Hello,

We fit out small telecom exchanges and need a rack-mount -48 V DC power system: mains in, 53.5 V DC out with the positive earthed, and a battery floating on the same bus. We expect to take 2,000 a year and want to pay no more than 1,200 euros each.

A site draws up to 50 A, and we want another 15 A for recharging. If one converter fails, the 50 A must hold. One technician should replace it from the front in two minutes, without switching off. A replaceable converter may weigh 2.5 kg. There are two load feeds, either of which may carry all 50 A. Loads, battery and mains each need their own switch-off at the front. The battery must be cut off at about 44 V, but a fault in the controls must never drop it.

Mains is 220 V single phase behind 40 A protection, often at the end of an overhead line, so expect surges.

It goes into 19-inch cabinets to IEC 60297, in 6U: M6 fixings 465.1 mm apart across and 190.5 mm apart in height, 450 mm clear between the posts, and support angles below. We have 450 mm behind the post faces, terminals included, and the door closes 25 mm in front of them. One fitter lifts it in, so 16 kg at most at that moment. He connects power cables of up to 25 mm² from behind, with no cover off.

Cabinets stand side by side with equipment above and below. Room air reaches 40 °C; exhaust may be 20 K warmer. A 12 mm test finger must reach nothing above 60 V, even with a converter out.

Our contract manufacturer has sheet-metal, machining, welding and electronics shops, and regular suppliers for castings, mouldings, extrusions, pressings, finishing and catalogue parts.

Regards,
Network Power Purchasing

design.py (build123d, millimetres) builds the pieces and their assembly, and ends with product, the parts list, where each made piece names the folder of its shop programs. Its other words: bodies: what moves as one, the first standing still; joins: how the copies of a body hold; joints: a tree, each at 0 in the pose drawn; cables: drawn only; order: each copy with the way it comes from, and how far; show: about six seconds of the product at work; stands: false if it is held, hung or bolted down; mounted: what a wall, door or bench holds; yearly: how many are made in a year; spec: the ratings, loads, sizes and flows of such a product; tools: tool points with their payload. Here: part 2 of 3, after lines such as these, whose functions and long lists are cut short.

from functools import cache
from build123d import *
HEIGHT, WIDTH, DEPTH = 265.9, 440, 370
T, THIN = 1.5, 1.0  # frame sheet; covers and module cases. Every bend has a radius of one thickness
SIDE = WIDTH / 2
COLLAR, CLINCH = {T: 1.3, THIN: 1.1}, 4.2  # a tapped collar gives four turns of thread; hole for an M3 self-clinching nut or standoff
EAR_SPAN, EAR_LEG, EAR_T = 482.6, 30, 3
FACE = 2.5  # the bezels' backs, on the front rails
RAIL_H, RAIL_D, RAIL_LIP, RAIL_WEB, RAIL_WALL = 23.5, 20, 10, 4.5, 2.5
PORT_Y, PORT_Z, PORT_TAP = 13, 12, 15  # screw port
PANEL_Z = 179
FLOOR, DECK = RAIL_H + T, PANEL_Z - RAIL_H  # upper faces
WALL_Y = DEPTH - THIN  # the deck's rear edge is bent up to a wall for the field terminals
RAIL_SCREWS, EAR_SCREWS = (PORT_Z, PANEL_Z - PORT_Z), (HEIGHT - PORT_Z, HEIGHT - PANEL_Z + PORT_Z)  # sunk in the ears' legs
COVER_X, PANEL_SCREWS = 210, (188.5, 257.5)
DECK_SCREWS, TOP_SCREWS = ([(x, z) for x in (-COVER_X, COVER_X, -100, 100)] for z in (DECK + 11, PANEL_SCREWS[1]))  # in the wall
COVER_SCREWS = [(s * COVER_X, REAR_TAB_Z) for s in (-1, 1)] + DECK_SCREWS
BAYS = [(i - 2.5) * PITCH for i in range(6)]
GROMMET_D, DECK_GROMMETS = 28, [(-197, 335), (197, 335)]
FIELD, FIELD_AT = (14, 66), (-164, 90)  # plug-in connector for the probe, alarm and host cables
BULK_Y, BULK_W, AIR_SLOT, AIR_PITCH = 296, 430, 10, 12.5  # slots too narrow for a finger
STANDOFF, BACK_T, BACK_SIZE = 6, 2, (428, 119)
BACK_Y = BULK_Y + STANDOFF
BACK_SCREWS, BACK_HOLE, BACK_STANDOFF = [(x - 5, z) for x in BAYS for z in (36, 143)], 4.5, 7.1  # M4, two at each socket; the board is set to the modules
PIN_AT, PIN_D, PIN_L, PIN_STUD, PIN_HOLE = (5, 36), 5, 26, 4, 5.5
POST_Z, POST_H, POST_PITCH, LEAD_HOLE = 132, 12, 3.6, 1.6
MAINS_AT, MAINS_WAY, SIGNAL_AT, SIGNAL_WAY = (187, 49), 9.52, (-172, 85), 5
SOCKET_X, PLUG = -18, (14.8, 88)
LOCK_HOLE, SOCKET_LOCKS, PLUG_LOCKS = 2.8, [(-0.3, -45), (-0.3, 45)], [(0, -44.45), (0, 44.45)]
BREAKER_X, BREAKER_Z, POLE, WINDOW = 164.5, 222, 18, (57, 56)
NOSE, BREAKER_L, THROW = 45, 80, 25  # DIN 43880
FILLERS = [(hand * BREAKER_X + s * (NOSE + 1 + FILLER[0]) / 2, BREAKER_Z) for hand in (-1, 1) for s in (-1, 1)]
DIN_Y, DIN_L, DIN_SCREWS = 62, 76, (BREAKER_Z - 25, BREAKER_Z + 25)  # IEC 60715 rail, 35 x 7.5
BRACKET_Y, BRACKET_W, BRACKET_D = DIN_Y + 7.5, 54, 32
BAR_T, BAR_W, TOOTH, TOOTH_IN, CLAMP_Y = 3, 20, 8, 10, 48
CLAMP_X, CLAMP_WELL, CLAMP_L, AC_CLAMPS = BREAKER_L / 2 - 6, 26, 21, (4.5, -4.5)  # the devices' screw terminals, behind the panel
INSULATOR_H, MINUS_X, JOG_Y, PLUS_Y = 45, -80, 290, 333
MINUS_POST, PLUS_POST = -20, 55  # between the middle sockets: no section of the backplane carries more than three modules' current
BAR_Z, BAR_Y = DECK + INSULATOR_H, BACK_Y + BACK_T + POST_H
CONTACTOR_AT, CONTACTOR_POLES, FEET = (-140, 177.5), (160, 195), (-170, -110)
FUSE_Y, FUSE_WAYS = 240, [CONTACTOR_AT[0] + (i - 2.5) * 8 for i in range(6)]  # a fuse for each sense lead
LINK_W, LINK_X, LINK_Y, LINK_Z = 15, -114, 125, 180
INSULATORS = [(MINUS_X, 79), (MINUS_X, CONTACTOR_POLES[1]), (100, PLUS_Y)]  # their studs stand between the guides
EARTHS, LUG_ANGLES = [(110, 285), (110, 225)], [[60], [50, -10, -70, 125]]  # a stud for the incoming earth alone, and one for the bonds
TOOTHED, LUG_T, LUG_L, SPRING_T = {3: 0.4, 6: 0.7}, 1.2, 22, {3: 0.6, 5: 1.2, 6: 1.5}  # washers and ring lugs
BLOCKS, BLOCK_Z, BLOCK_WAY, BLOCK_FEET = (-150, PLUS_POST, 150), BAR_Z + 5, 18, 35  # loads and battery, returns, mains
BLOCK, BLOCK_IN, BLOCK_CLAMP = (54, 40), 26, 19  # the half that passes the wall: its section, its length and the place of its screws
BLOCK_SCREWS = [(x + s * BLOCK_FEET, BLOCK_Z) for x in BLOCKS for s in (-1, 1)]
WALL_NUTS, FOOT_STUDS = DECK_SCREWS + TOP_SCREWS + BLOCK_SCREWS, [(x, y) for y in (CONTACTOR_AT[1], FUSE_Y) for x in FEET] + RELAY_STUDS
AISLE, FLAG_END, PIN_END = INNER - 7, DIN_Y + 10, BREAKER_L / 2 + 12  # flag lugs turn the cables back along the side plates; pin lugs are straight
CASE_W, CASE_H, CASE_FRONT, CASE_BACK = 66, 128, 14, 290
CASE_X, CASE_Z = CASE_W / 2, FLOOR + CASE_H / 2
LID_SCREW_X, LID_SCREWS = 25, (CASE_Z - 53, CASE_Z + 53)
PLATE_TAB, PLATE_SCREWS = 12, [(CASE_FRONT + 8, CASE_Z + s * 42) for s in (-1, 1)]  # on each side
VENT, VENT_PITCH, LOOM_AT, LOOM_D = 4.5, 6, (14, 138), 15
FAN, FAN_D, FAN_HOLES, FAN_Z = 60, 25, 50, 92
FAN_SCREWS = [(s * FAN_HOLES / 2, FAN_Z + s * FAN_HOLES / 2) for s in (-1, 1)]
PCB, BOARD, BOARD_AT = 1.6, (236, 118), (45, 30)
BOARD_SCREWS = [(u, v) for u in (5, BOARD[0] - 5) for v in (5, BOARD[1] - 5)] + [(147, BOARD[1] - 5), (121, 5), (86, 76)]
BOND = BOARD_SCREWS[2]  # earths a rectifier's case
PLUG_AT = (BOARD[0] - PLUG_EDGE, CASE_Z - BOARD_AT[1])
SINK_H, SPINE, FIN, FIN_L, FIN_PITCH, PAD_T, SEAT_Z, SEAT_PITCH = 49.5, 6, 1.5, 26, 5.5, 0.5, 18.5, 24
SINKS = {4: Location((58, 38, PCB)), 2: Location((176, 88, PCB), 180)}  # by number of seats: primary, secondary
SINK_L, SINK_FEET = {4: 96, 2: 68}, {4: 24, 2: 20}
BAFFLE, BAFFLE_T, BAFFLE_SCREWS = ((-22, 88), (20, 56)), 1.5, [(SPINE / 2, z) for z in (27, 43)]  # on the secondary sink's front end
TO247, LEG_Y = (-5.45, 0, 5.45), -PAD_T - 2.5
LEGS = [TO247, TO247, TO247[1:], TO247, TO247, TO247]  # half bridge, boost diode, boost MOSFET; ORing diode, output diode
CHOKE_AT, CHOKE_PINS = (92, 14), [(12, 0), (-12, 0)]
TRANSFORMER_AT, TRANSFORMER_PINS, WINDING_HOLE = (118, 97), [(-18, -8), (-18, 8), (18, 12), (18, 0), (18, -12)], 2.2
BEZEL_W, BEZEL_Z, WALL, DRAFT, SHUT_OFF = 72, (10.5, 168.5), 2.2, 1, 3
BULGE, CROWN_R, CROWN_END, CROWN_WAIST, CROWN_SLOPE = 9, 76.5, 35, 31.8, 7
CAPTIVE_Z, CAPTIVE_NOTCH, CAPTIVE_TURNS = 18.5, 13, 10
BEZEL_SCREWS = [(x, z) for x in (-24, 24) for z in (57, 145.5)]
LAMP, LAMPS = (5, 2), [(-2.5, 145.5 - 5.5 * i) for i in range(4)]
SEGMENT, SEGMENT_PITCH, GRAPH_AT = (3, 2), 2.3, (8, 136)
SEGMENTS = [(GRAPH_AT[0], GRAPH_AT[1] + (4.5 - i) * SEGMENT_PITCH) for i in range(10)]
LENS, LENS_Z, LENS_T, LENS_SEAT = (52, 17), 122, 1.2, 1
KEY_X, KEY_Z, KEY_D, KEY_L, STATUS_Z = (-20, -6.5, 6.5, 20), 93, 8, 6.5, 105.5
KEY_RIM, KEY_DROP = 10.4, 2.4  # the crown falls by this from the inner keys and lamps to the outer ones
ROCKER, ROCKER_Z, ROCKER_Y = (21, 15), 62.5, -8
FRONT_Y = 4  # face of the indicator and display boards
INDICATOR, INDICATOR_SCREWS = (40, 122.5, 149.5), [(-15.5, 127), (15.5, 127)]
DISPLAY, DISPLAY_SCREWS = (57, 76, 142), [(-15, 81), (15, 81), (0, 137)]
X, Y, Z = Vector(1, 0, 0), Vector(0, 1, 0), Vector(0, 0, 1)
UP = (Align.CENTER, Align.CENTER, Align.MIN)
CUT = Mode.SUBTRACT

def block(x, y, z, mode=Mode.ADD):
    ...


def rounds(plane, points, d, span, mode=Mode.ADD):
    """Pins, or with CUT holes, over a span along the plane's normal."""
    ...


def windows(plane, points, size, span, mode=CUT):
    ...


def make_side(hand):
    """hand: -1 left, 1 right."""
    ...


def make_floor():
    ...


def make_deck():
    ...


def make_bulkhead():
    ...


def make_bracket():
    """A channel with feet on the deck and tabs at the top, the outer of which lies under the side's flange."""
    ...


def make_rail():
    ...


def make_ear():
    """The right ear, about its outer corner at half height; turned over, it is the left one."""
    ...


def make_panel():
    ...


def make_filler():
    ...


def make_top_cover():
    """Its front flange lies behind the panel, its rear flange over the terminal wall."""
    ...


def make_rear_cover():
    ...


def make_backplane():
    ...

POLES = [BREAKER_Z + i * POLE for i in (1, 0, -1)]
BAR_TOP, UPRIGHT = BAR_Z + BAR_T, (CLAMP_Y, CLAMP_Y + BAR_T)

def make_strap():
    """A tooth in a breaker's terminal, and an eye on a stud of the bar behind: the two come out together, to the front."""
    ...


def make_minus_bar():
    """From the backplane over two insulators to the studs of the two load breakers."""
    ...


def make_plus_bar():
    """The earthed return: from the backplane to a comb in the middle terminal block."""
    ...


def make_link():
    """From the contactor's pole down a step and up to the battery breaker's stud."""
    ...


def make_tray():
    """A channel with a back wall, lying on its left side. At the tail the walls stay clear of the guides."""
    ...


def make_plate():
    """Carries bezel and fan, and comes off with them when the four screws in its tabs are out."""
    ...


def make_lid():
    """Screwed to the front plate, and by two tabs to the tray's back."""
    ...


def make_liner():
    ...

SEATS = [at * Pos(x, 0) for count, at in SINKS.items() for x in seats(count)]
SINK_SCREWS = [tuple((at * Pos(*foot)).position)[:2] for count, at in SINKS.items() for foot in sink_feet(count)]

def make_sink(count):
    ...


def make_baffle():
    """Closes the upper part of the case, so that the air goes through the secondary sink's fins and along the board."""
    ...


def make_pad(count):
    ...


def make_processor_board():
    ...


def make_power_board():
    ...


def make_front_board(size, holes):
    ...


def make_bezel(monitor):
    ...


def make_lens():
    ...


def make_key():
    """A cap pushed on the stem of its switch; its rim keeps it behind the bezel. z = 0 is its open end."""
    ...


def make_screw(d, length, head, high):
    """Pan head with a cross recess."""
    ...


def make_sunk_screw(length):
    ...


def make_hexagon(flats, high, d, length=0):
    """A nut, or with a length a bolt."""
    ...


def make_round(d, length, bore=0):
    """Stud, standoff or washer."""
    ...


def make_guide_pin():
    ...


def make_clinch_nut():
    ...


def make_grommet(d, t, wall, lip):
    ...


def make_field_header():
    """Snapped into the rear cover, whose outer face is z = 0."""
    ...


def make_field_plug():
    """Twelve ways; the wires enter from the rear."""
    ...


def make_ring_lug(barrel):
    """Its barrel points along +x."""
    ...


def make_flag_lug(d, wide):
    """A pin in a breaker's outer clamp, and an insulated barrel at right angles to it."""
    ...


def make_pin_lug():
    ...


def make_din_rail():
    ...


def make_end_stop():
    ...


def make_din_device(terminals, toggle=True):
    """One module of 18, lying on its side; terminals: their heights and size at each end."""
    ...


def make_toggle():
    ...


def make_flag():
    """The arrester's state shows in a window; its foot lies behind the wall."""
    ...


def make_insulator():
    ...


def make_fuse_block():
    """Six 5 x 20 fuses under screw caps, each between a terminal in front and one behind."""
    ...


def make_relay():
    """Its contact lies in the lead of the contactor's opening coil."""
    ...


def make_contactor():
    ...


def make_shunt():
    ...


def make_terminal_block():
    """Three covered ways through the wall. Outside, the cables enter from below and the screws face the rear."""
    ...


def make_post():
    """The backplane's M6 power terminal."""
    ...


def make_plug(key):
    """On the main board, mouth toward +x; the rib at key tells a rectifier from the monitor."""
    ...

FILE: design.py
def make_socket(key):
    long, high, tall = PLUG[1] - 3.2, PLUG[0] - 2.8, BACK_Y - CASE_BACK + 11  # 1 short of the plug's floor when the bezel is home
    with BuildPart() as p:
        Box(high, long, tall, align=UP)
        chamfer(p.edges().group_by(Axis.Z)[-1], 1)
        block((-high / 2, 1.6 - high / 2), (key - 1.8, key + 1.8), (tall - 11, tall), CUT)
        Box(high, 95, 3, align=UP)
        rounds(Plane.XY, SOCKET_LOCKS, LOCK_HOLE - 0.1, (-3, 0))
    return p.part


def make_fan_frame():
    with BuildPart() as p:
        with BuildSketch():
            RectangleRounded(FAN, FAN, 4)
            Circle(FAN / 2 - 1.2, mode=CUT)
            with GridLocations(FAN_HOLES, FAN_HOLES, 2, 2):
                Circle(1.75, mode=CUT)
        extrude(amount=FAN_D)
        Cylinder(12, 3, align=UP)
        for size in ((FAN - 1, 2.5), (2.5, FAN - 1)):
            Box(*size, 3, align=UP)
        Cylinder(1.5, 15, align=UP)
    return p.part


def make_impeller():
    with BuildPart() as p:
        with Locations((0, 0, 13)), PolarLocations(19, 7):
            Box(17, 17, 1, rotation=(50, 0, 0))
        rounds(Plane.XY, [(0, 0)], 24, (3.1, FAN_D - 2))
        rounds(Plane.XY, [(0, 0)], 3.1, (0, 15.1), CUT)
    return p.part


def make_device(legs):
    """TO-247, upright against its pad."""
    with BuildPart() as p:
        block((-8, 8), (LEG_Y - 2.5, LEG_Y + 2.5), (SEAT_Z - 14.5, SEAT_Z + 6.5))
        windows(Plane.XY, [(x, LEG_Y) for x in legs], (2.4, 0.6), (0, 5), Mode.ADD)
        windows(Plane.XY, [(x, LEG_Y) for x in legs], (1.2, 0.6), (-3, 0), Mode.ADD)
        rounds(Plane.XZ, [(0, SEAT_Z)], 3.4, (0, 6), CUT)
    return p.part


def make_choke():
    with BuildPart() as p:
        Box(34, 22, 3, align=UP)
        rounds(Plane.XZ, [(0, 20)], 38, (-10, 10))
        rounds(Plane.XZ, [(0, 20)], 12, (-10, 10), CUT)
    return p.part


def make_transformer():
    """PQ40/30."""
    with BuildPart() as p:
        Box(44, 40, 4, align=UP)
        block((-14, 14), (-20, 20), (4, 34))
        rounds(Plane.XY, [(0, 0)], 36, (9, 29))
    return p.part


def make_lamp(size, drop=0):
    """A flat lamp on its legs, flush with the crown."""
    top = FRONT_Y + BULGE - 0.2 - drop
    with BuildPart() as p:
        windows(Plane.XY, [(0, 0)], size, (top - 7, top), Mode.ADD)
        Box(3, 0.5, top - 7, align=UP)
    return p.part


def make_lcd():
    with BuildPart() as p:
        Box(LENS[0] + 2, LENS[1] + 3, 5, align=UP)
    return p.part


def make_key_switch():
    with BuildPart() as p:
        Box(6, 6, 3.5, align=UP)
        rounds(Plane.XY, [(0, 0)], 3.6, (1.25, 3.5), CUT)
    return p.part


def make_stem(drop):
    with BuildPart() as p:
        rounds(Plane.XY, [(0, 0)], 3.5, (1.5, FRONT_Y + BULGE + 0.8 - WALL - drop))
    return p.part


def make_rocker_case():
    with BuildPart() as p:
        Box(*ROCKER, 2, align=UP)
        block((-9.55, 9.55), (-6.4, 6.4), (-11, 0))
        block((-10.1, 10.1), (-3, 3), (-5, -2))  # spring catches
        windows(Plane.XY, [(-3.5, 0), (3.5, 0)], (0.8, 3), (-16, -11), Mode.ADD)  # solder lugs
        block((-8.3, 8.3), (-5.1, 5.1), (-3.4, 2), CUT)
        rounds(Plane.XZ, [(0, 0)], 2, (-6, 6))
    return p.part


def make_rocker():
    with BuildPart() as p:
        with BuildSketch(Plane.XZ):
            Polygon((-7.4, -1.9), (7.4, -1.9), (7.4, 3.8), (0, 2.8), (-7.4, 3.8), align=None)
            Circle(1.05, mode=CUT)
        extrude(amount=5, both=True)
    return p.part


def make_ferrule():
    """The screw floats 0.5 in it; its shank takes the clamping force off the plastic."""
    with BuildPart() as p:
        rounds(Plane.XY, [(0, 0)], 7, (0, 5.5))
        rounds(Plane.XY, [(0, 0)], 5.6, (0.1 - FACE, 0))  # its knurl, 0.25 over the hole, is drawn smooth
        Hole(2)
    return p.part


def make_captive_screw():
    with BuildPart() as p:
        rounds(Plane.XY, [(0, 0)], 9.5, (1, 9))
        chamfer(p.edges().sort_by(Axis.Z)[-1], 0.6)
        rounds(Plane.XY, [(0, 0)], 8, (1, 5.5), CUT)
        rounds(Plane.XY, [(0, 0)], 3, (-FACE - RAIL_WEB, 6))
        windows(Plane.XY, [(0, 0)], (1, 10), (7.6, 9))
    return p.part


# ---------------------------------------------------------------- places

def front(x, y, z):
    """With its +z toward the viewer."""
    return Location(Plane((x, y, z), X, -Y))


def rear(x, y, z):
    return Location(Plane((x, y, z), X, Y))


def on_board(x):
    """The main board's place in the bay at x."""
    return Location(Plane((x - CASE_X + STANDOFF, *BOARD_AT), Y, X))


def sideways(hand, x, y, z):
    return Location(Plane((hand * x, y, z), Y, hand * X))


MONITOR, RECTIFIERS = BAYS[0], BAYS[1:]
TOGGLES = [(-BREAKER_X, 0, z) for z in POLES] + [(BREAKER_X, 0, POLES[0])]
LINK_SEAT = (CONTACTOR_AT[0], CONTACTOR_POLES[0], BAR_TOP + BAR_T)
BOLTED = [Pos(*INSULATORS[0], BAR_TOP), Pos(*INSULATORS[1], BAR_TOP + BAR_T), Pos(*INSULATORS[2], BAR_TOP + LUG_T),
          Pos(LINK_SEAT) * Pos(0, 0, LUG_T), Pos(CONTACTOR_AT[0], CONTACTOR_POLES[1], BAR_TOP + BAR_T)]
POSTS, STRAP_SEATS = [rear(x, BAR_Y + BAR_T, POST_Z) for x in (MINUS_POST, PLUS_POST)], [front(LINK_X, CLAMP_Y - BAR_T, z) for z in POLES]
EARTH_SEATS = [Pos(*at, DECK + TOOTHED[6] + len(angles) * LUG_T) for at, angles in zip(EARTHS, LUG_ANGLES)]
LUGS = [Pos(*at, DECK + TOOTHED[6] + i * LUG_T) * Rot(0, 0, a) for at, angles in zip(EARTHS, LUG_ANGLES) for i, a in enumerate(angles)]
LUGS += [Pos(*INSULATORS[2], BAR_TOP) * Rot(0, 0, -90), Pos(LINK_SEAT) * Rot(0, 0, 180)]
BARRELS = [6] * 4 + [8.4] * 2 + [4]  # of those lugs: for 6, 16 and 1 mm2
PANEL_SEATS = [front(s * COVER_X, 0, z) for s in (-1, 1) for z in PANEL_SCREWS]
REAR_SEATS = [rear(x, DEPTH, z) for x, z in COVER_SCREWS + TOP_SCREWS]
BAFFLE_AT = SINKS[2] * Plane.YZ.offset(SINK_L[2] / 2).location
MAINS_ENDS = [POLES[0] + h for h in AC_CLAMPS] + POLES[1:]  # live, neutral; the arresters' earths
WAYS = [(-BREAKER_X, z) for z in POLES] + [(BREAKER_X, z) for z in MAINS_ENDS]  # each has a terminal at both ends
DEVICE_SEATS = [at * front(0, -PAD_T - 5, SEAT_Z) for at in SEATS]
SPRUNG, BITTEN = {d: Pos(0, 0, t) for d, t in SPRING_T.items()}, Pos(0, 0, TOOTHED[3])  # on a spring washer; on a toothed one
KEY_DROPS = [KEY_DROP * (abs(x) > KEY_D) for x in KEY_X]

if __name__ == "__main__":
    m3, m4, tapping = make_screw(3, 6, 5.6, 2.4), make_screw(4, 8, 8, 3.1), make_screw(2.9, 9.5, 5.5, 2.4)
    m3_long, fan_screw, block_screw = (make_screw(3, length, 5.6, 2.4) for length in (12, 30, 8))
    rail_screw, ear_screw, short_m4 = make_sunk_screw(16), make_sunk_screw(6), make_screw(4, 6, 8, 3.1)
    bolt, short_bolt, nut, lock_nut, strap_nut = make_hexagon(10, 4, 6, 16), make_hexagon(10, 4, 6, 12), make_hexagon(10, 5.2, 6), make_hexagon(8, 6.2, 5), make_hexagon(8, 4.7, 5)
    stud, long_stud, small_stud, strap_stud = make_round(6, 12), make_round(6, 20), make_round(5, 12), make_round(5, 16)
    standoff, wide_standoff, clinch_nut, guide_pin = make_round(CLINCH, STANDOFF, 3), make_round(BACK_STANDOFF, STANDOFF, 4), make_clinch_nut(), make_guide_pin()
    toothed, small_toothed = make_round(11, TOOTHED[6], 6.4), make_round(6, TOOTHED[3], 3.2)
    spring, strap_spring, small_spring = make_round(14, SPRING_T[6], 6.4), make_round(11, SPRING_T[5], 5.3), make_round(7, SPRING_T[3], 3.2)
    earth_lug, bond_lug, flag_lug, small_flag_lug, pin_lug = make_ring_lug(BARRELS[0]), make_ring_lug(BARRELS[4]), make_flag_lug(11, TOOTH), make_flag_lug(7, 4), make_pin_lug()
    strap, filler, plate, baffle = make_strap(), make_filler(), make_plate(), make_baffle()
    rail, ear, bracket, din_rail, end_stop, toggle, flag = make_rail(), make_ear(), make_bracket(), make_din_rail(), make_end_stop(), make_toggle(), make_flag()
    breaker, arrester, terminal_screw = make_din_device([(0, TOOTH + 1)]), make_din_device([(0, 8)], False), make_screw(4, CLAMP_L, 5.6, 2.4)

    insulator, terminal_block, post, deck_grommet, loom_grommet = make_insulator(), make_terminal_block(), make_post(), make_grommet(GROMMET_D, T, 3, 2), make_grommet(LOOM_D, THIN, 2, 1)
    tray, lid, liner, bezel, ferrule, captive = make_tray(), make_lid(), make_liner(), make_bezel(False), make_ferrule(), make_captive_screw()
    plug, socket, fan, impeller, choke, transformer = make_plug(20), make_socket(20), make_fan_frame(), make_impeller(), make_choke(), make_transformer()
    power_board, indicator_board = make_power_board(), make_front_board(INDICATOR, INDICATOR_SCREWS)
    sink, pad, to247, diode = {n: make_sink(n) for n in SINKS}, {n: make_pad(n) for n in SINKS}, make_device(TO247), make_device(LEGS[2])
    lamp, low_lamp, segment, key, key_switch = make_lamp(LAMP), make_lamp(LAMP, KEY_DROP), make_lamp(SEGMENT), make_key(), make_key_switch()
    stem, low_stem = make_stem(0), make_stem(KEY_DROP)
    assembly = Compound(children=[
        Pos() * make_floor(),  # Floor-1
        Pos() * make_deck(),  # Deck-1
        Pos() * make_bulkhead(),  # Bulkhead-1
        Pos() * make_side(-1),  # Left side-1
        Pos() * make_side(1),  # Right side-1
        *[Pos(s * BREAKER_X, 0, 0) * bracket for s in (-1, 1)],  # Bracket
        Pos() * rail,  # Front rail-1
        Pos(0, 0, PANEL_Z) * Rot(0, 180, 0) * rail,  # Front rail-2

        *[Pos(s * SIDE, 0, HEIGHT / 2) * Rot(0, 90 - 90 * s, 0) * ear for s in (-1, 1)],  # Ear
        *[sideways(s, SIDE + EAR_T, PORT_Y, z) * rail_screw for s in (-1, 1) for z in RAIL_SCREWS],  # Rail screw
        *[sideways(s, SIDE + EAR_T, PORT_Y, z) * ear_screw for s in (-1, 1) for z in EAR_SCREWS],  # Ear screw
        Pos() * make_top_cover(),  # Top cover-1
        Pos() * make_rear_cover(),  # Rear cover-1
        Pos() * make_panel(),  # Panel-1
        *[rear(x, T, z) * filler for x, z in FILLERS],  # Filler
        *[at * small_toothed for at in PANEL_SEATS],  # Panel washer
        *[at * BITTEN * m3 for at in PANEL_SEATS],  # Panel screw
        *[at * small_toothed for at in REAR_SEATS],  # Rear washer
        *[at * BITTEN * m3 for at in REAR_SEATS],  # Rear screw
        *[rear(x, T + THIN, z) * clinch_nut for x, z in TOP_SCREWS[:2]],  # Cover nut
        *[front(x, WALL_Y - T, z) * clinch_nut for x, z in WALL_NUTS],  # Deck nut
        rear(FIELD_AT[0], DEPTH, FIELD_AT[1]) * make_field_header(),  # Field header-1
        rear(FIELD_AT[0], DEPTH, FIELD_AT[1]) * make_field_plug(),  # Field plug-1
        *[Pos(x, y, DECK - T) * deck_grommet for x, y in DECK_GROMMETS],  # Deck grommet
        *[front(x + PIN_AT[0], BULK_Y, PIN_AT[1]) * guide_pin for x in BAYS],  # Guide pin
        *[rear(x, BULK_Y, z) * wide_standoff for x, z in BACK_SCREWS],  # Bulkhead standoff
        front(0, BACK_Y + BACK_T, 0) * make_backplane(),  # Backplane-1
        *[rear(x, BACK_Y + BACK_T, z) * short_m4 for x, z in BACK_SCREWS],  # Backplane screw
        front(MONITOR + SOCKET_X, BACK_Y, CASE_Z) * make_socket(-20),  # Monitor socket-1
        *[front(x + SOCKET_X, BACK_Y, CASE_Z) * socket for x in RECTIFIERS],  # Rectifier socket
        *[rear(x, BACK_Y + BACK_T, POST_Z) * post for x in (MINUS_POST, PLUS_POST)],  # Power terminal
        *[Pos(s * BREAKER_X, 0, BREAKER_Z) * din_rail for s in (-1, 1)],  # DIN rail
        *[front(s * BREAKER_X, BRACKET_Y - 1, z) * m4 for s in (-1, 1) for z in DIN_SCREWS],  # DIN rail screw
        *[Pos(s * BREAKER_X, 0, BREAKER_Z + end * 1.75 * POLE) * end_stop for end in (-1, 1) for s in (-1, 1)],  # End stop
        *[Pos(at) * breaker for at in TOGGLES[:2]],  # DC breaker
        *[Pos(at) * Rot(0, 0, THROW) * toggle for at in TOGGLES[:2]],  # DC toggle
        Pos(TOGGLES[2]) * breaker,  # Battery breaker-1
        Pos(TOGGLES[2]) * Rot(0, 0, THROW) * toggle,  # Battery toggle-1
        *[Pos(at) * Rot(0, 180, 0) * flag_lug for at in TOGGLES[:3]],  # DC lug
        *[Pos(BREAKER_X, 0, z) * small_flag_lug for z in MAINS_ENDS],  # AC lug
        *[Pos(BREAKER_X, 0, z) * Rot(0, 180, 0) * pin_lug for z in MAINS_ENDS],  # Pin lug
        Pos(TOGGLES[3]) * make_din_device([(h, 6) for h in AC_CLAMPS]),  # AC breaker-1
        Pos(TOGGLES[3]) * Rot(0, 0, THROW) * toggle,  # AC toggle-1
        *[Pos(BREAKER_X, 0, z) * arrester for z in POLES[1:]],  # Arrester
        *[Pos(BREAKER_X, 0, z) * flag for z in POLES[1:]],  # Arrester flag
        *[front(x + s * CLAMP_X, CLAMP_Y - BAR_T - CLAMP_L, z) * terminal_screw for x, z in WAYS for s in (-1, 1)],  # Terminal screw
        *[Pos(x, y, DECK - T) * stud for x, y in INSULATORS],  # Deck stud
        *[Pos(x, y, DECK - T) * long_stud for x, y in EARTHS],  # Earth stud
        *[Pos(x, y, DECK) * toothed for x, y in EARTHS],  # Toothed washer
        *[at * earth_lug for at in LUGS[:4]],  # Earth lug
        *[at * bond_lug for at in LUGS[4:6]],  # Bond lug
        LUGS[6] * make_ring_lug(BARRELS[6]),  # Sense lug-1
        *[at * spring for at in EARTH_SEATS],  # Earth washer
        *[at * SPRUNG[6] * nut for at in EARTH_SEATS],  # Earth nut
        *[Pos(x, y, DECK) * insulator for x, y in INSULATORS],  # Insulator
        *[Pos(x, y, DECK - T) * small_stud for x, y in FOOT_STUDS],  # Foot stud
        Pos(0, 0, DECK) * make_contactor(),  # Contactor-1
        Pos(0, 0, DECK) * make_fuse_block(),  # Fuse block-1
        Pos(0, 0, DECK) * make_relay(),  # Undervoltage relay-1
        *[Pos(x, y, DECK + 3) * lock_nut for x, y in FOOT_STUDS],  # Foot nut
        Pos() * make_link(),  # Battery link-1
        Pos() * make_minus_bar(),  # Negative busbar-1
        Pos() * make_plus_bar(),  # Positive busbar-1
        Pos(0, 0, BAR_TOP) * make_shunt(),  # Shunt-1
        *[at * spring for at in BOLTED],  # Bar washer
        *[at * SPRUNG[6] * bolt for at in BOLTED],  # Bar bolt
        *[at * spring for at in POSTS],  # Terminal washer
        *[at * SPRUNG[6] * short_bolt for at in POSTS],  # Terminal bolt
        *[front(LINK_X, UPRIGHT[1], z) * strap_stud for z in POLES],  # Strap stud
        *[front(LINK_X, CLAMP_Y, z) * strap for z in POLES],  # Breaker strap
        *[at * strap_spring for at in STRAP_SEATS],  # Strap washer
        *[at * SPRUNG[5] * strap_nut for at in STRAP_SEATS],  # Strap nut
        *[Pos(x, WALL_Y, BLOCK_Z) * terminal_block for x in BLOCKS],  # Terminal block
        *[rear(x, WALL_Y + 4, z) * block_screw for x, z in BLOCK_SCREWS],  # Block screw
        *[Pos(x + i * BLOCK_WAY, WALL_Y - BLOCK_CLAMP, BAR_TOP + CLAMP_L) * terminal_screw for x in BLOCKS for i in (-1, 0, 1)],  # Clamp screw

        *[Pos(x, 0, 0) * tray for x in BAYS],  # Tray
        *[Pos(x, 0, 0) * lid for x in BAYS],  # Lid
        *[Pos(x, 0, 0) * plate for x in BAYS],  # Front plate
        *[Pos(x, 0, 0) * sideways(s, CASE_X, *at) * m3 for x in BAYS for s in (-1, 1) for at in PLATE_SCREWS],  # Plate screw
        *[rear(x + LID_SCREW_X, CASE_BACK + THIN, z) * m3 for x in BAYS for z in LID_SCREWS],  # Lid screw
        *[on_board(x) * Pos(u, v, -STANDOFF) * standoff for x in BAYS for u, v in BOARD_SCREWS],  # Standoff
        *[on_board(x) * Pos(*q, PCB + SPRING_T[3] * (q == BOND and x != MONITOR)) * m3 for x in BAYS for q in BOARD_SCREWS],  # Board screw
        *[on_board(x) * Pos(*BOND, PCB) * small_spring for x in RECTIFIERS],  # Bond washer
        *[front(x + LID_SCREW_X, CASE_BACK - THIN, z) * clinch_nut for x in BAYS for z in LID_SCREWS],  # Lid nut
        *[rear(x + LOOM_AT[0], CASE_FRONT, LOOM_AT[1]) * loom_grommet for x in BAYS],  # Loom grommet
        *[rear(x + dx, CASE_FRONT + THIN, z) * tapping for x in BAYS for dx, z in BEZEL_SCREWS],  # Bezel screw
        *[front(x, 0, CAPTIVE_Z) * ferrule for x in BAYS],  # Ferrule
        *[front(x, 0, CAPTIVE_Z) * captive for x in BAYS],  # Captive screw

        *[Pos(x, 0, 0) * bezel for x in RECTIFIERS],  # Rectifier bezel
        *[front(x, FRONT_Y + PCB, 0) * indicator_board for x in RECTIFIERS],  # Indicator board
        *[rear(x + dx, FRONT_Y + PCB, z) * tapping for x in RECTIFIERS for dx, z in INDICATOR_SCREWS],  # Indicator screw
        *[front(x + LAMPS[0][0], FRONT_Y, LAMPS[0][1]) * lamp for x in RECTIFIERS],  # Red LED
        *[front(x + LAMPS[1][0], FRONT_Y, LAMPS[1][1]) * lamp for x in RECTIFIERS],  # Yellow LED
        *[front(x + dx, FRONT_Y, z) * lamp for x in RECTIFIERS for dx, z in LAMPS[2:]],  # Green LED
        *[front(x + dx, FRONT_Y, z) * segment for x in RECTIFIERS for dx, z in SEGMENTS],  # Bar LED
        *[front(x, CASE_FRONT + THIN + FAN_D, FAN_Z) * fan for x in RECTIFIERS],  # Fan
        *[front(x, CASE_FRONT + THIN + FAN_D, FAN_Z) * impeller for x in RECTIFIERS],  # Impeller
        *[front(x + dx, CASE_FRONT, z) * clinch_nut for x in RECTIFIERS for dx, z in FAN_SCREWS],  # Fan nut
        *[rear(x + dx, CASE_FRONT + THIN + FAN_D, z) * fan_screw for x in RECTIFIERS for dx, z in FAN_SCREWS],  # Fan screw
        *[on_board(x) * Pos(0, 0, THIN - STANDOFF) * liner for x in RECTIFIERS],  # Liner
        *[on_board(x) * power_board for x in RECTIFIERS],  # Power board
        *[on_board(x) * Pos(*PLUG_AT, PCB) * plug for x in RECTIFIERS],  # Rectifier plug
        *[on_board(x) * Pos(*CHOKE_AT, PCB) * choke for x in RECTIFIERS],  # Boost choke
        *[on_board(x) * Pos(*TRANSFORMER_AT, PCB) * transformer for x in RECTIFIERS],  # Transformer
        *[on_board(x) * SINKS[4] * sink[4] for x in RECTIFIERS],  # Primary heat sink
        *[on_board(x) * SINKS[2] * sink[2] for x in RECTIFIERS],  # Secondary heat sink
        *[on_board(x) * SINKS[4] * front(0, 0, 0) * pad[4] for x in RECTIFIERS],  # Primary thermal pad
        *[on_board(x) * SINKS[2] * front(0, 0, 0) * pad[2] for x in RECTIFIERS],  # Secondary thermal pad
        *[on_board(x) * SEATS[i] * to247 for x in RECTIFIERS for i in (0, 1, 3)],  # MOSFET
        *[on_board(x) * SEATS[2] * diode for x in RECTIFIERS],  # Boost diode
        *[on_board(x) * at * to247 for x in RECTIFIERS for at in SEATS[4:]],  # Output diode
        *[on_board(x) * at * small_spring for x in RECTIFIERS for at in DEVICE_SEATS],  # Device washer
        *[on_board(x) * at * SPRUNG[3] * m3_long for x in RECTIFIERS for at in DEVICE_SEATS],  # Device screw
        *[on_board(x) * Pos(u, v) * Rot(180, 0, 0) * m3 for x in RECTIFIERS for u, v in SINK_SCREWS],  # Sink screw
        *[on_board(x) * BAFFLE_AT * baffle for x in RECTIFIERS],  # Baffle
        *[on_board(x) * BAFFLE_AT * Pos(*at, BAFFLE_T) * m3 for x in RECTIFIERS for at in BAFFLE_SCREWS],  # Baffle screw

        Pos(MONITOR, 0, 0) * make_bezel(True),  # Monitor bezel-1
        Pos(MONITOR, 0, 0) * make_lens(),  # Lens-1
        front(MONITOR, FRONT_Y + PCB, 0) * make_front_board(DISPLAY, DISPLAY_SCREWS),  # Display board-1
        *[rear(MONITOR + dx, FRONT_Y + PCB, z) * tapping for dx, z in DISPLAY_SCREWS],  # Display screw
        front(MONITOR, FRONT_Y, LENS_Z) * make_lcd(),  # LCD-1
        front(MONITOR + KEY_X[0], FRONT_Y, STATUS_Z) * low_lamp,  # Alarm LED-1
        *[front(MONITOR + dx, FRONT_Y, STATUS_Z) * lamp for dx in KEY_X[1:3]],  # Status LED
        front(MONITOR + KEY_X[3], FRONT_Y, STATUS_Z) * low_lamp,  # Power LED-1
        *[front(MONITOR + dx, FRONT_Y, KEY_Z) * key_switch for dx in KEY_X[1:3]],  # Inner switch
        *[front(MONITOR + dx, FRONT_Y, KEY_Z) * stem for dx in KEY_X[1:3]],  # Inner stem
        *[front(MONITOR + dx, FRONT_Y, KEY_Z) * key_switch for dx in KEY_X[::3]],  # Outer switch
        *[front(MONITOR + dx, FRONT_Y, KEY_Z) * low_stem for dx in KEY_X[::3]],  # Outer stem
        *[front(MONITOR + dx, KEY_L - BULGE - 0.8 + drop, KEY_Z) * key for dx, drop in zip(KEY_X, KEY_DROPS)],  # Key
        front(MONITOR, ROCKER_Y, ROCKER_Z) * make_rocker_case(),  # Power switch-1
        front(MONITOR, ROCKER_Y, ROCKER_Z) * Rot(0, 12, 0) * make_rocker(),  # Rocker-1
        on_board(MONITOR) * make_processor_board(),  # Processor board-1

        on_board(MONITOR) * Pos(*PLUG_AT, PCB) * make_plug(-20),  # Monitor plug-1
    ])


# ---------------------------------------------------------------- product

def made(folder, material, finish):
    return {"folder": folder, "material": material, "finish": finish}


def bought(name, finish, material, grams, **more):
    return {"bought": name, "finish": finish, "material": material, "grams": grams, **more}


def thread(d, pitch, start, end, male=False):
    return {"male": male, "d": d, "pitch": pitch, "from": start, "to": end}


def clamps(*heights):
    return [thread(4, 0.7, [s * CLAMP_X, CLAMP_WELL, h], [s * CLAMP_X, CLAMP_Y - 8, h]) for h in heights for s in (-1, 1)]


def copies(name, count, first=0):
    return [f"{name}-{first + i + 1}" for i in range(count)]


def put(names, way, travel):
    return {"put": [names] if isinstance(names, str) else names, "from": list(way), "travel": travel}


STEEL, GALVANISED, ZINC, YELLOW_ZINC, ALU = "steel DC01", "galvanised steel DX51D", "zinc steel", "#b9a25e steel", "aluminium 6063-T6"
BEZEL_GREY, MONITOR_GREY = "#dcdce0 plastic", "#c8c8cc plastic"
WHITE, NAVY, BLACK, GREEN = "#ececee plastic", "#241c50 plastic", "black plastic", "#58d878 plastic"
DC_BREAKER, AC_BREAKER = "DIN-rail DC circuit breaker 1P 80 A 80 V", "DIN-rail circuit breaker 1P+N C32 230 V"
ARRESTER, FAN_UNIT, CAPTIVE = "DIN-rail surge arrester module 385 V 20 kA", "fan 60 x 25 12 V 3 W 30 CFM 100 Pa, with tacho lead", "captive panel screw M3, knurled press-in ferrule, float 0.5"
ROCKER_UNIT, TALL_SWITCH, LOW_SWITCH = "snap-in rocker switch 21 x 15, 6 A, solder lugs", "tactile switch 6 x 6 x 11.6", "tactile switch 6 x 6 x 9.2"

pieces = {
    **{name: made(name.lower().replace(" ", "_"), *how) for name, how in {
        **dict.fromkeys(["Floor", "Deck", "Bulkhead", "Left side", "Right side", "Bracket", "Top cover", "Rear cover"], (GALVANISED, ZINC)),
        "Panel": (GALVANISED, "#e6e8f0 paint"), "Filler": ("PC V0", WHITE),
        "Front rail": (ALU, "aluminium"), "Ear": (ALU, "aluminium"), "Primary heat sink": (ALU, "aluminium"), "Secondary heat sink": (ALU, "aluminium"),
        **dict.fromkeys(["Negative busbar", "Positive busbar", "Battery link", "Breaker strap"], ("copper", "tin")),
        **dict.fromkeys(["Tray", "Lid", "Front plate"], (STEEL, YELLOW_ZINC)), "Liner": ("PC V0", BLACK), "Baffle": ("PC V0", BLACK),
        "Primary thermal pad": ("silicone", "grey rubber"), "Secondary thermal pad": ("silicone", "grey rubber"),  # filled with alumina, on glass cloth
        "Rectifier bezel": ("PC-ABS V0", BEZEL_GREY), "Monitor bezel": ("PC-ABS V0", MONITOR_GREY), "Key": ("PC-ABS V0", MONITOR_GREY), "Lens": ("PC", "clear green"),
        **dict.fromkeys(["Backplane", "Power board", "Indicator board", "Processor board", "Display board"], ("FR4", "green plastic"))}.items()},
    **{name: {"bought": size, "finish": ZINC} for size, names in {  # machine screws without a spring washer have a locking patch
        "ISO7045 M3x6": ["Panel screw", "Rear screw", "Lid screw", "Plate screw", "Board screw", "Sink screw", "Baffle screw"],
        "ISO7045 M3x8": ["Block screw"], "ISO7045 M3x12": ["Device screw"], "ISO7045 M3x30": ["Fan screw"],
        "ISO7045 M4x6": ["Backplane screw"], "ISO7045 M4x8": ["DIN rail screw"], "ISO10642 M4x16": ["Rail screw"], "ISO10642 M4x6": ["Ear screw"],
        "TAPPING 2.9x9.5": ["Bezel screw", "Indicator screw", "Display screw"],
        "ISO4017 M6x16": ["Bar bolt"], "ISO4017 M6x12": ["Terminal bolt"], "ISO4032 M6": ["Earth nut"], "ISO4032 M5": ["Strap nut"], "ISO7040 M5": ["Foot nut"],
        "STUD M6x12": ["Deck stud"], "STUD M6x20": ["Earth stud"], "STUD M5x12": ["Foot stud"], "STUD M5x16": ["Strap stud"],
        "CLINCH M3": ["Cover nut", "Deck nut", "Lid nut", "Fan nut"], "STANDOFF M3x6": ["Standoff"], "STANDOFF M4x6": ["Bulkhead standoff"]}.items() for name in names},
    "Toothed washer": bought("toothed lock washer DIN 6797 M6", ZINC, "spring steel", 0.3),
    **dict.fromkeys(["Panel washer", "Rear washer"], bought("toothed lock washer DIN 6797 M3", ZINC, "spring steel", 0.05)),
    **dict.fromkeys(["Earth washer", "Bar washer", "Terminal washer"], bought("conical spring washer DIN 6796 M6", ZINC, "spring steel", 1.4)),
    "Strap washer": bought("conical spring washer DIN 6796 M5", ZINC, "spring steel", 0.7),
    **dict.fromkeys(["Device washer", "Bond washer"], bought("conical spring washer DIN 6796 M3", ZINC, "spring steel", 0.15)),
    "Earth lug": bought("crimp ring lug DIN 46234 M6, 6 mm2", "tin", "copper", 3), "Bond lug": bought("crimp ring lug DIN 46234 M6, 16 mm2", "tin", "copper", 5),
    "Sense lug": bought("crimp ring lug DIN 46234 M6, 1 mm2", "tin", "copper", 1),
    "DC lug": bought("insulated right-angle pin lug, 16 to 25 mm2", "blue plastic", "copper", 14),
    "AC lug": bought("insulated right-angle pin lug, 6 mm2", "yellow plastic", "copper", 5),
    "Pin lug": bought("insulated pin lug for one or two wires, to 10 mm2 in all", "yellow plastic", "copper", 4),
    "Guide pin": bought("backplane guide pin 5 x 26 with M4 stud", "stainless steel", "stainless steel 304", 5, threads=[thread(4, 0.7, [0, 0, 0], [0, 0, -PIN_STUD], True)]),
    "Field header": bought("snap-in panel header, 12 ways, pitch 5", "grey plastic", "PA6 V0", 10),
    "Field plug": bought("plug with spring clamps to 1.5 mm2, 12 ways, pitch 5", "grey plastic", "PA6 V0", 14),
    "Loom grommet": bought("rubber grommet 15 x 11 for 1 mm sheet", "black rubber", "rubber EPDM", 0.6),
    "Deck grommet": bought("rubber grommet 28 x 22 for 1.5 mm sheet", "black rubber", "rubber EPDM", 3),
    "DIN rail": bought("DIN rail 35 x 7.5 x 76", ZINC, STEEL, 26),
    "End stop": bought("DIN rail end clamp 9 mm", "grey plastic", "PA6 V0", 8),
    "DC breaker": bought(DC_BREAKER, WHITE, "PA6 V0", 115, threads=clamps(0)), "DC toggle": bought(DC_BREAKER, NAVY, "PA6 V0", 2),
    "Battery breaker": bought(DC_BREAKER, WHITE, "PA6 V0", 115, threads=clamps(0)), "Battery toggle": bought(DC_BREAKER, NAVY, "PA6 V0", 2),
    "AC breaker": bought(AC_BREAKER, WHITE, "PA6 V0", 110, threads=clamps(*AC_CLAMPS)), "AC toggle": bought(AC_BREAKER, NAVY, "PA6 V0", 2),
    "Arrester": bought(ARRESTER, WHITE, "PA6 V0", 105, threads=clamps(0)), "Arrester flag": bought(ARRESTER, "#22a866 plastic", "PC", 0.1),
    # Its tip clamps a bar or lug; it runs in a steel cage, which is drawn as part of the device's case
    **{name: bought(f"terminal screw M4, sold in its {unit}", ZINC, "bolt steel 23MnB4", 2, threads=[thread(4, 0.7, [0, 0, 0], [0, 0, -CLAMP_L], True)])
       for name, unit in (("Terminal screw", "breaker or arrester"), ("Clamp screw", "terminal block"))},
    "Insulator": bought("busbar standoff insulator M6 x 45", "#a03020 plastic", "bakelite", 40, threads=[thread(6, 1, [0, 0, 0], [0, 0, 14]), thread(6, 1, [0, 0, INSULATOR_H], [0, 0, INSULATOR_H - 14])]),
    "Contactor": bought("latching DC contactor 100 A, two 48 V pulse coils", BLACK, "PA6-GF30 V0", 380, threads=[thread(6, 1, [CONTACTOR_AT[0], y, INSULATOR_H + BAR_T], [CONTACTOR_AT[0], y, INSULATOR_H - 10]) for y in CONTACTOR_POLES]),
    "Shunt": bought("manganin shunt 100 A 50 mV", "brass", "brass C260", 35),
    "Fuse block": bought("fuse block, 6 ways, with ceramic fuses 5 x 20 T3.15A", BLACK, "PA6 V0", 45),
    "Undervoltage relay": bought("undervoltage relay 48 V DC with screw feet, set to 45 V, contact closed only below it and open without supply", "grey plastic", "PA6 V0", 70),
    "Terminal block": bought("wall feed-through terminal block, 3 ways, 25 mm2 100 A 600 V", "grey plastic", "PA6 V0", 170,
                             threads=[thread(4, 0.7, [i * BLOCK_WAY, -BLOCK_CLAMP, BLOCK[1] / 2 - 2], [i * BLOCK_WAY, -BLOCK_CLAMP, 5]) for i in (-1, 0, 1)]),
    "Power terminal": bought("PCB power terminal M6 160 A", "tin", "brass C360", 17, threads=[thread(6, 1, [0, 0, POST_H], [0, 0, 1])]),
    "Rectifier socket": bought("DIN 41612 H15 female connector 15 A, with board locks", "grey plastic", "PBT-GF30 V0", 30),
    "Rectifier plug": bought("DIN 41612 H15 male connector 15 A, leading earth contact 32, lagging contact 18, with board locks", "grey plastic", "PBT-GF30 V0", 28),
    "Monitor socket": bought("DIN 41612 F32 female connector 6 A, rows z and d, with board locks", "grey plastic", "PBT-GF30 V0", 28),
    "Monitor plug": bought("DIN 41612 F32 male connector 6 A, rows z and d, with board locks", "grey plastic", "PBT-GF30 V0", 22),
    "Ferrule": bought(CAPTIVE, "nickel", "stainless steel 304", 1.5),
    "Captive screw": bought(CAPTIVE, "nickel", "stainless steel 304", 3, threads=[thread(3, 0.5, [0, 0, -1], [0, 0, -FACE - RAIL_WEB], True)]),
    "Fan": bought(FAN_UNIT, BLACK, "PBT-GF30 V0", 50), "Impeller": bought(FAN_UNIT, BLACK, "PBT-GF30 V0", 20),
    "Boost choke": bought("toroidal boost choke 470 uH 8 A, loss 5 W", "copper", "copper", 110),
    "Transformer": bought("ferrite transformer PQ40/30 850 VA, 18 to 5 + 5 turns, leakage 37 uH, reinforced insulation, loss 9 W", "#e0c020 plastic", "ferrite", 150),
    "MOSFET": bought("MOSFET TO-247 900 V 36 A, loss 7 W", BLACK, "epoxy", 6), "Boost diode": bought("SiC diode TO-247 650 V 10 A, loss 4 W", BLACK, "epoxy", 6),
    "Output diode": bought("double Schottky diode TO-247 200 V 40 A, loss 10 W", BLACK, "epoxy", 6),
    "Red LED": bought("LED 2 x 5 red 20 mA 0.04 W", "#f0a0a0 plastic", "epoxy", 0.2), "Yellow LED": bought("LED 2 x 5 yellow 20 mA 0.04 W", "#f0e860 plastic", "epoxy", 0.2),
    "Green LED": bought("LED 2 x 5 green 20 mA 0.04 W", GREEN, "epoxy", 0.2), "Bar LED": bought("LED 2 x 3 red 20 mA 0.04 W", "#f08080 plastic", "epoxy", 0.1),
    "Alarm LED": bought("LED 2 x 5 yellow 20 mA 0.04 W, short legs", "#f0e860 plastic", "epoxy", 0.2), "Status LED": bought("LED 2 x 5 green 20 mA 0.04 W", GREEN, "epoxy", 0.2),
    "Power LED": bought("LED 2 x 5 green 20 mA 0.04 W, short legs", GREEN, "epoxy", 0.2),
    "LCD": bought("LCD module 16 x 2, 54 x 20, green backlight, 5 V 0.2 W", "#3f8020 plastic", "glass", 12),
    "Inner switch": bought(TALL_SWITCH, BLACK, "PA6 V0", 0.3), "Inner stem": bought(TALL_SWITCH, BLACK, "PA6 V0", 0.1),
    "Outer switch": bought(LOW_SWITCH, BLACK, "PA6 V0", 0.3), "Outer stem": bought(LOW_SWITCH, BLACK, "PA6 V0", 0.1),
    "Power switch": bought(ROCKER_UNIT, NAVY, "PA6 V0", 4), "Rocker": bought(ROCKER_UNIT, NAVY, "PA6 V0", 1),
}
bodies, joints, joins, cables = {"frame": ["Floor-1"]}, [], [], []


def joint(name, kind, on, moving, at, axis, **more):
    bodies[name] = moving
    joints.append({"name": name, "type": kind, "on": on, "moves": name, "at": list(at), "axis": list(axis), **more})


def join(names, to, how):
    joins.extend([name, to, how] for name in names)


def cable(d, colour, body, *stations):
    cables.append({"d": d, "finish": f"{colour} plastic", "through": [[body, list(at), list(way)] for at, way in stations]})


def case(n, bezel, board, fan=(), liner=(), bond=()):
    """The steps that build module n round its bezel and main board."""
    standoffs, screws = (copies(name, len(BOARD_SCREWS), len(BOARD_SCREWS) * (n - 1)) for name in ("Standoff", "Board screw"))
    nuts, sides = copies("Lid nut", 2, 2 * n - 2), copies("Plate screw", 4, 4 * n - 4)
    join(standoffs + nuts, f"Tray-{n}", "press")
    join([f"Loom grommet-{n}"], f"Front plate-{n}", "snap")
    join([f"Ferrule-{n}"], bezel[0]["put"][0], "press")
    return [{"group": f"bezel {n}", "steps": [*bezel, put([f"Ferrule-{n}", f"Captive screw-{n}"], -Y, 20)]}, {"group": f"board {n}", "steps": board},
            {"group": f"front {n}", "steps": [{"put": [f"Front plate-{n}"]}, *fan[:1], put(f"Loom grommet-{n}", -Y, 5), put(f"@bezel {n}", -Y, 20),
                                              put(copies("Bezel screw", 4, 4 * n - 4), Y, 20), *fan[1:]]},
            {"group": f"module {n}", "steps": [
                {"put": [f"Tray-{n}"]}, put(standoffs, -X, 10), put(nuts, -Y, 5), *liner, put(f"@board {n}", X, 70), *bond, put(screws, X, 70),
                put(f"@front {n}", -Y, 35), put(sides[:2], -X, 10), put(f"Lid-{n}", X, 20), put(sides[2:], X, 10), put(copies("Lid screw", 2, 2 * n - 2), Y, 10)]}]


def monitor():
    switches = ["Outer switch-1", "Inner switch-1", "Inner switch-2", "Outer switch-2"]
    stems, lights = [name.replace("switch", "stem") for name in switches], ["LCD-1", "Power LED-1", *copies("Status LED", 2), "Alarm LED-1"]
    join(switches + lights, "Display board-1", "solder")
    joins.extend([["Monitor plug-1", "Processor board-1", "solder"], ["Lens-1", "Monitor bezel-1", "glue"], ["Power switch-1", "Monitor bezel-1", "snap"]])
    for i, x in enumerate(KEY_X):
        join([f"Key-{i + 1}"], stems[i], "press")
        joint(f"key {i + 1}", "slide", "bay 1", [f"Key-{i + 1}", stems[i]], (MONITOR + x, 0, KEY_Z), Y, range=[0, 0.25])
    joint("power switch", "hinge", "bay 1", ["Rocker-1"], (MONITOR, ROCKER_Y, ROCKER_Z), Z, range=[-24, 0], holds_by=["Rocker-1", "Power switch-1"])
    display = [{"put": ["Display board-1"]}, put(lights, -Y, 10), *[put(list(pair), -Y, 10) for pair in zip(switches, stems)], put(copies("Key", 4), -Y, 10)]
    bezel = [{"put": ["Monitor bezel-1"]}, put("Lens-1", -Y, 10), put(["Power switch-1", "Rocker-1"], -Y, 25), put("@display", Y, 30), put(copies("Display screw", len(DISPLAY_SCREWS)), Y, 20)]
    return [{"group": "display", "steps": display}, *case(1, bezel, [{"put": ["Processor board-1"]}, put("Monitor plug-1", X, 10)])]


def rectifier(r):
    """Rectifier r stands in bay r + 1."""
    board, lights = f"Power board-{r}", [f"Red LED-{r}", f"Yellow LED-{r}", *copies("Green LED", 2, 2 * r - 2), *copies("Bar LED", 10, 10 * r - 10)]
    wound, screws = [f"Rectifier plug-{r}", f"Boost choke-{r}", f"Transformer-{r}"], copies("Device screw", 6, 6 * r - 6)
    sinks = {"Primary": ([*copies("MOSFET", 3, 3 * r - 3), f"Boost diode-{r}"], screws[:4], -Z), "Secondary": (copies("Output diode", 2, 2 * r - 2), screws[4:], Z)}
    join(lights, f"Indicator board-{r}", "solder")
    join(wound, board, "solder")
    join(wound[1:], board, "glue")  # too heavy for their pins alone
    join([f"Liner-{r}"], f"Tray-{r + 1}", "glue")  # liner and pads are self-adhesive
    steps = [{"group": f"lamps {r}", "steps": [{"put": [f"Indicator board-{r}"]}, put(lights[::2], -Y, 10), put(lights[1::2], -Y, 10)]}]
    for name, (devices, fixings, way) in sinks.items():
        join(devices, board, "solder")
        join([f"{name} thermal pad-{r}"], f"{name} heat sink-{r}", "glue")
        steps.append({"group": f"{name} {r}", "steps": [{"put": [f"{name} heat sink-{r}"]}, put(f"{name} thermal pad-{r}", way, 10), put(devices, way, 10),
                                                      put([screw.replace("screw", "washer") for screw in fixings], way, 10), put(fixings, way, 15)]})
    joint(f"fan {r}", "hinge", f"bay {r + 1}", [f"Impeller-{r}"], (BAYS[r], CASE_FRONT + FAN_D / 2, FAN_Z), Y)
    bezel = [{"put": [f"Rectifier bezel-{r}"]}, put(f"@lamps {r}", Y, 30), put(copies("Indicator screw", 2, 2 * r - 2), Y, 20)]
    nuts = copies("Fan nut", 2, 2 * r - 2)
    join(nuts, f"Front plate-{r + 1}", "press")
    fan = [put(nuts, -Y, 5), put([f"Fan-{r}", f"Impeller-{r}"], Y, 20), put(copies("Fan screw", 2, 2 * r - 2), Y, 35)]
    steps[-1]["steps"] += [put(f"Baffle-{r}", -Y, 5), put(copies("Baffle screw", 2, 2 * r - 2), -Y, 10)]
    stuffing = [{"put": [board]}, put(wound, X, 10), put(f"@Primary {r}", X, 50), put(f"@Secondary {r}", X, 50), put(copies("Sink screw", 4, 4 * r - 4), -X, 10)]
    return steps + case(r + 1, bezel, stuffing, fan, [put(f"Liner-{r}", X, 70)], [put(f"Bond washer-{r}", X, 70)])


# Modules: each slides out of its bay once its captive screw is undone
modules = []
for n, x in enumerate(BAYS, 1):
    first = len(joints)
    steps = rectifier(n - 1) if n > 1 else monitor()
    moving = {name for j in joints[first:] for name in bodies[j["moves"]]} | {f"Captive screw-{n}"}
    held = [name for group in steps for step in group["steps"] for name in step["put"] if name[0] != "@" and name not in moving]
    joint(f"bay {n}", "slide", "frame", held, (x, 0, CASE_Z), -Y, range=[0, CASE_BACK + 10], comes_out=True, after={f"screw {n}": 360 * CAPTIVE_TURNS})
    joints.insert(first, joints.pop())
    # The screw's thread runs in the lower front rail; its joint hangs on the module, with which it leaves
    joint(f"screw {n}", "screw", f"bay {n}", [f"Captive screw-{n}"], (x, 0, CAPTIVE_Z), -Y, pitch=0.5, range=[0, 360 * CAPTIVE_TURNS], comes_out=True)
    modules += [*steps, put(f"@module {n}", -Y, CASE_BACK + 10)]

# Subrack: studs, nuts and standoffs are clinched into the loose sheets; then the frame is spot welded
for name in ("Left side-1", "Right side-1", "Bulkhead-1"):
    join(["Floor-1", "Deck-1"], name, "weld")
for bracket, side in zip(copies("Bracket", 2), ("Left side-1", "Right side-1")):
    join(["Deck-1", side], bracket, "weld")
DECK_STUDS, DECK_NUTS = copies("Deck stud", 3) + copies("Earth stud", 2) + copies("Foot stud", len(FOOT_STUDS)), copies("Deck nut", len(WALL_NUTS))
join(DECK_STUDS + DECK_NUTS, "Deck-1", "press")
join(copies("Bulkhead standoff", len(BACK_SCREWS)), "Bulkhead-1", "press")
join(copies("Cover nut", 2), "Top cover-1", "press")
join(copies("Strap stud", 2), "Negative busbar-1", "press")
join(["Strap stud-3"], "Battery link-1", "press")
join(copies("Filler", 4), "Panel-1", "glue")
join(copies("Deck grommet", 2), "Deck-1", "snap")
join(["Field header-1"], "Rear cover-1", "snap")
join(["Field plug-1"], "Field header-1", "snap")
join(["Monitor socket-1", *copies("Rectifier socket", 5), *copies("Power terminal", 2)], "Backplane-1", "solder")
join(["End stop-1", "End stop-3"], "DIN rail-1", "clamp")
join(["End stop-2", "End stop-4"], "DIN rail-2", "clamp")
for name, unit, at in zip(("load 1", "load 2", "battery", "mains"), [*copies("DC breaker", 2), "Battery breaker-1", "AC breaker-1"], TOGGLES):
    lever = unit.replace("breaker", "toggle")
    joint(name, "hinge", "frame", [lever], at, Z, range=[-2 * THROW, 0], holds_by=[lever, unit])

# Each breaker and arrester takes its outer lugs, and a DC breaker its strap, before it is clipped on its rail; it is changed the same way
clipped = []
for unit, ways in (("Battery breaker-1", [2]), ("DC breaker-2", [1]), ("DC breaker-1", [0]), ("Arrester-2", [6]), ("Arrester-1", [5]), ("AC breaker-1", [3, 4])):
    hand, lugs = WAYS[ways[0]][0] / BREAKER_X, [(copies("DC lug", 3) + copies("AC lug", 4))[i] for i in ways]
    join([unit], f"DIN rail-{1 + (hand > 0)}", "snap")
    parts = [unit, unit.replace("breaker", "toggle").replace("Arrester", "Arrester flag")]
    straps = [put(f"Breaker strap-{ways[0] + 1}", X, 15)] * (hand < 0)
    steps = [{"put": parts}, put(lugs, hand * X, 15), *straps, put(copies("Terminal screw", 2 * len(ways), 2 * ways[0]), -Y, 50)]
    clipped += [{"group": f"wired {unit}", "steps": steps}, put(f"@wired {unit}", -Y, 80)]

# Harness: its ties, and the field cables, are left out
INNER_END = BREAKER_X - PIN_END


def aisle(hand, z):
    """Out of a flag lug and back along the side plate."""
    return ((hand * AISLE, FLAG_END, z), Y), ((hand * AISLE, 150, z), Y)


def backward(stations):
    return [(at, -way) for at, way in reversed(stations)]


def lug(i):
    """Out of a ring lug's barrel."""
    return ((LUGS[i] * Pos(LUG_L, 0, BARRELS[i] / 2)).position, Plane(LUGS[i]).x_dir),


def terminal(block, way, aside=0):
    x = BLOCKS[block] + way * BLOCK_WAY + aside
    return ((x, WALL_Y - BLOCK_IN - 12, BLOCK_Z + aside), Y), ((x, WALL_Y - BLOCK_CLAMP + 3, BLOCK_Z + aside), Y)


def fuse(way, side):
    """Into the fuse block from the front (-1) or from behind (1)."""
    return ((FUSE_WAYS[way], FUSE_Y + side * 18, DECK + 12), -side * Y), ((FUSE_WAYS[way], FUSE_Y + side * 9, DECK + 12), -side * Y)


def down(hand, aside):
    """Through a grommet in the deck."""
    x, y = DECK_GROMMETS[hand > 0]
    return ((x + aside, y, DECK + 6), -Z), ((x + aside, y, DECK - 12), -Z)


def mains(way):
    return ((MAINS_AT[0] + way * MAINS_WAY, BACK_Y + 9, MAINS_AT[1] + 20), -Z), ((MAINS_AT[0] + way * MAINS_WAY, BACK_Y + 9, MAINS_AT[1] + 4), -Z)


def header(x, at, aside=0):
    """Along the top of a module, past the baffle's end and into a header of its main board."""
    u, v, top = BOARD_AT[0] + at[0] + aside, BOARD_AT[1] + at[1], CASE_Z + CASE_H / 2 - 7
    return ((x + 14 + 2 * aside, u - 10, top), Y), ((x + aside, u, v + 2), -X), ((x - CASE_X + STANDOFF + PCB + 5, u, v), -X)


for way, z in zip((1, 0, -1), POLES):  # 25 mm2 to the loads and the battery
    cable(9, "blue", "frame", *aisle(-1, z), *terminal(0, way))
for way, colour, z, arrester_z in zip((1, 0), ("brown", "light blue"), MAINS_ENDS, POLES[1:]):  # 6 mm2: live and neutral
    cable(4.5, colour, "frame", *aisle(1, z), *terminal(2, way))
    cable(4.5, colour, "frame", ((INNER_END, CLAMP_Y, z), -X), ((INNER_END - 24, DIN_Y + 10, z), Y), ((INNER_END + 8, 200, z - 15), X + 2 * Y),
          ((AISLE - 20 + 6 * way, 305, DECK + 32), Y - Z), *down(1, 6 * way - 6), *mains(way - 1))
    cable(3.5, colour, "frame", ((INNER_END, CLAMP_Y - 4, z), -X), ((INNER_END - 24 + 8 * way, CLAMP_Y - 10, (z + arrester_z) / 2), -Z), ((INNER_END, CLAMP_Y - 2, arrester_z), X))
    cable(4.5, "yellow", "frame", *lug(3 - way), ((150 + 20 * way, 185 + 20 * way, DECK + 22), X - Y), *backward(aisle(1, arrester_z)))
cable(4.5, "yellow", "frame", *lug(0), *terminal(2, -1))  # the incoming earth
cable(7, "yellow", "frame", *lug(4), ((88, 280, DECK + 30), Y + Z), *backward(lug(5)))  # earths the positive bar
cable(4.5, "yellow", "frame", *lug(1), ((185, 300, DECK + 12), X + Y), *down(1, 6), *mains(1))  # to the sockets' earth contacts

# Sense leads, each fused near its tap: the battery side of the contactor, the three field terminals and the shunt
shunt_screws = [(((x, CONTACTOR_POLES[1], BAR_TOP + 5), Y), ((x, CONTACTOR_POLES[1] + 16, BAR_TOP), Y - Z)) for x in (CONTACTOR_AT[0] + 10, MINUS_X - 10)]
taps = [((*lug(6), ((FEET[0] - 4, 200, DECK + 35), Y)), -1), *[(backward(terminal(0, way, 3)), 1) for way in (-1, 0, 1)], *[(at, -1) for at in shunt_screws]]
signals = []
for way, (tap, side) in enumerate(taps):
    cable(1.6, "white", "frame", *tap, *fuse(way, side))
    over = [((FUSE_WAYS[way] - 4, FUSE_Y - 12, DECK + 33), Y)] * (side > 0)
    signals.append([*backward(fuse(way, -side)), *over])
signals += [[((CONTACTOR_AT[0] + s * 10, CONTACTOR_AT[1] + 34, DECK + 36.4), Y), ((CONTACTOR_AT[0] + s * 10, FUSE_Y, DECK + 38), Y)] for s in (-1, 0)]  # the contactor's closing coil and common
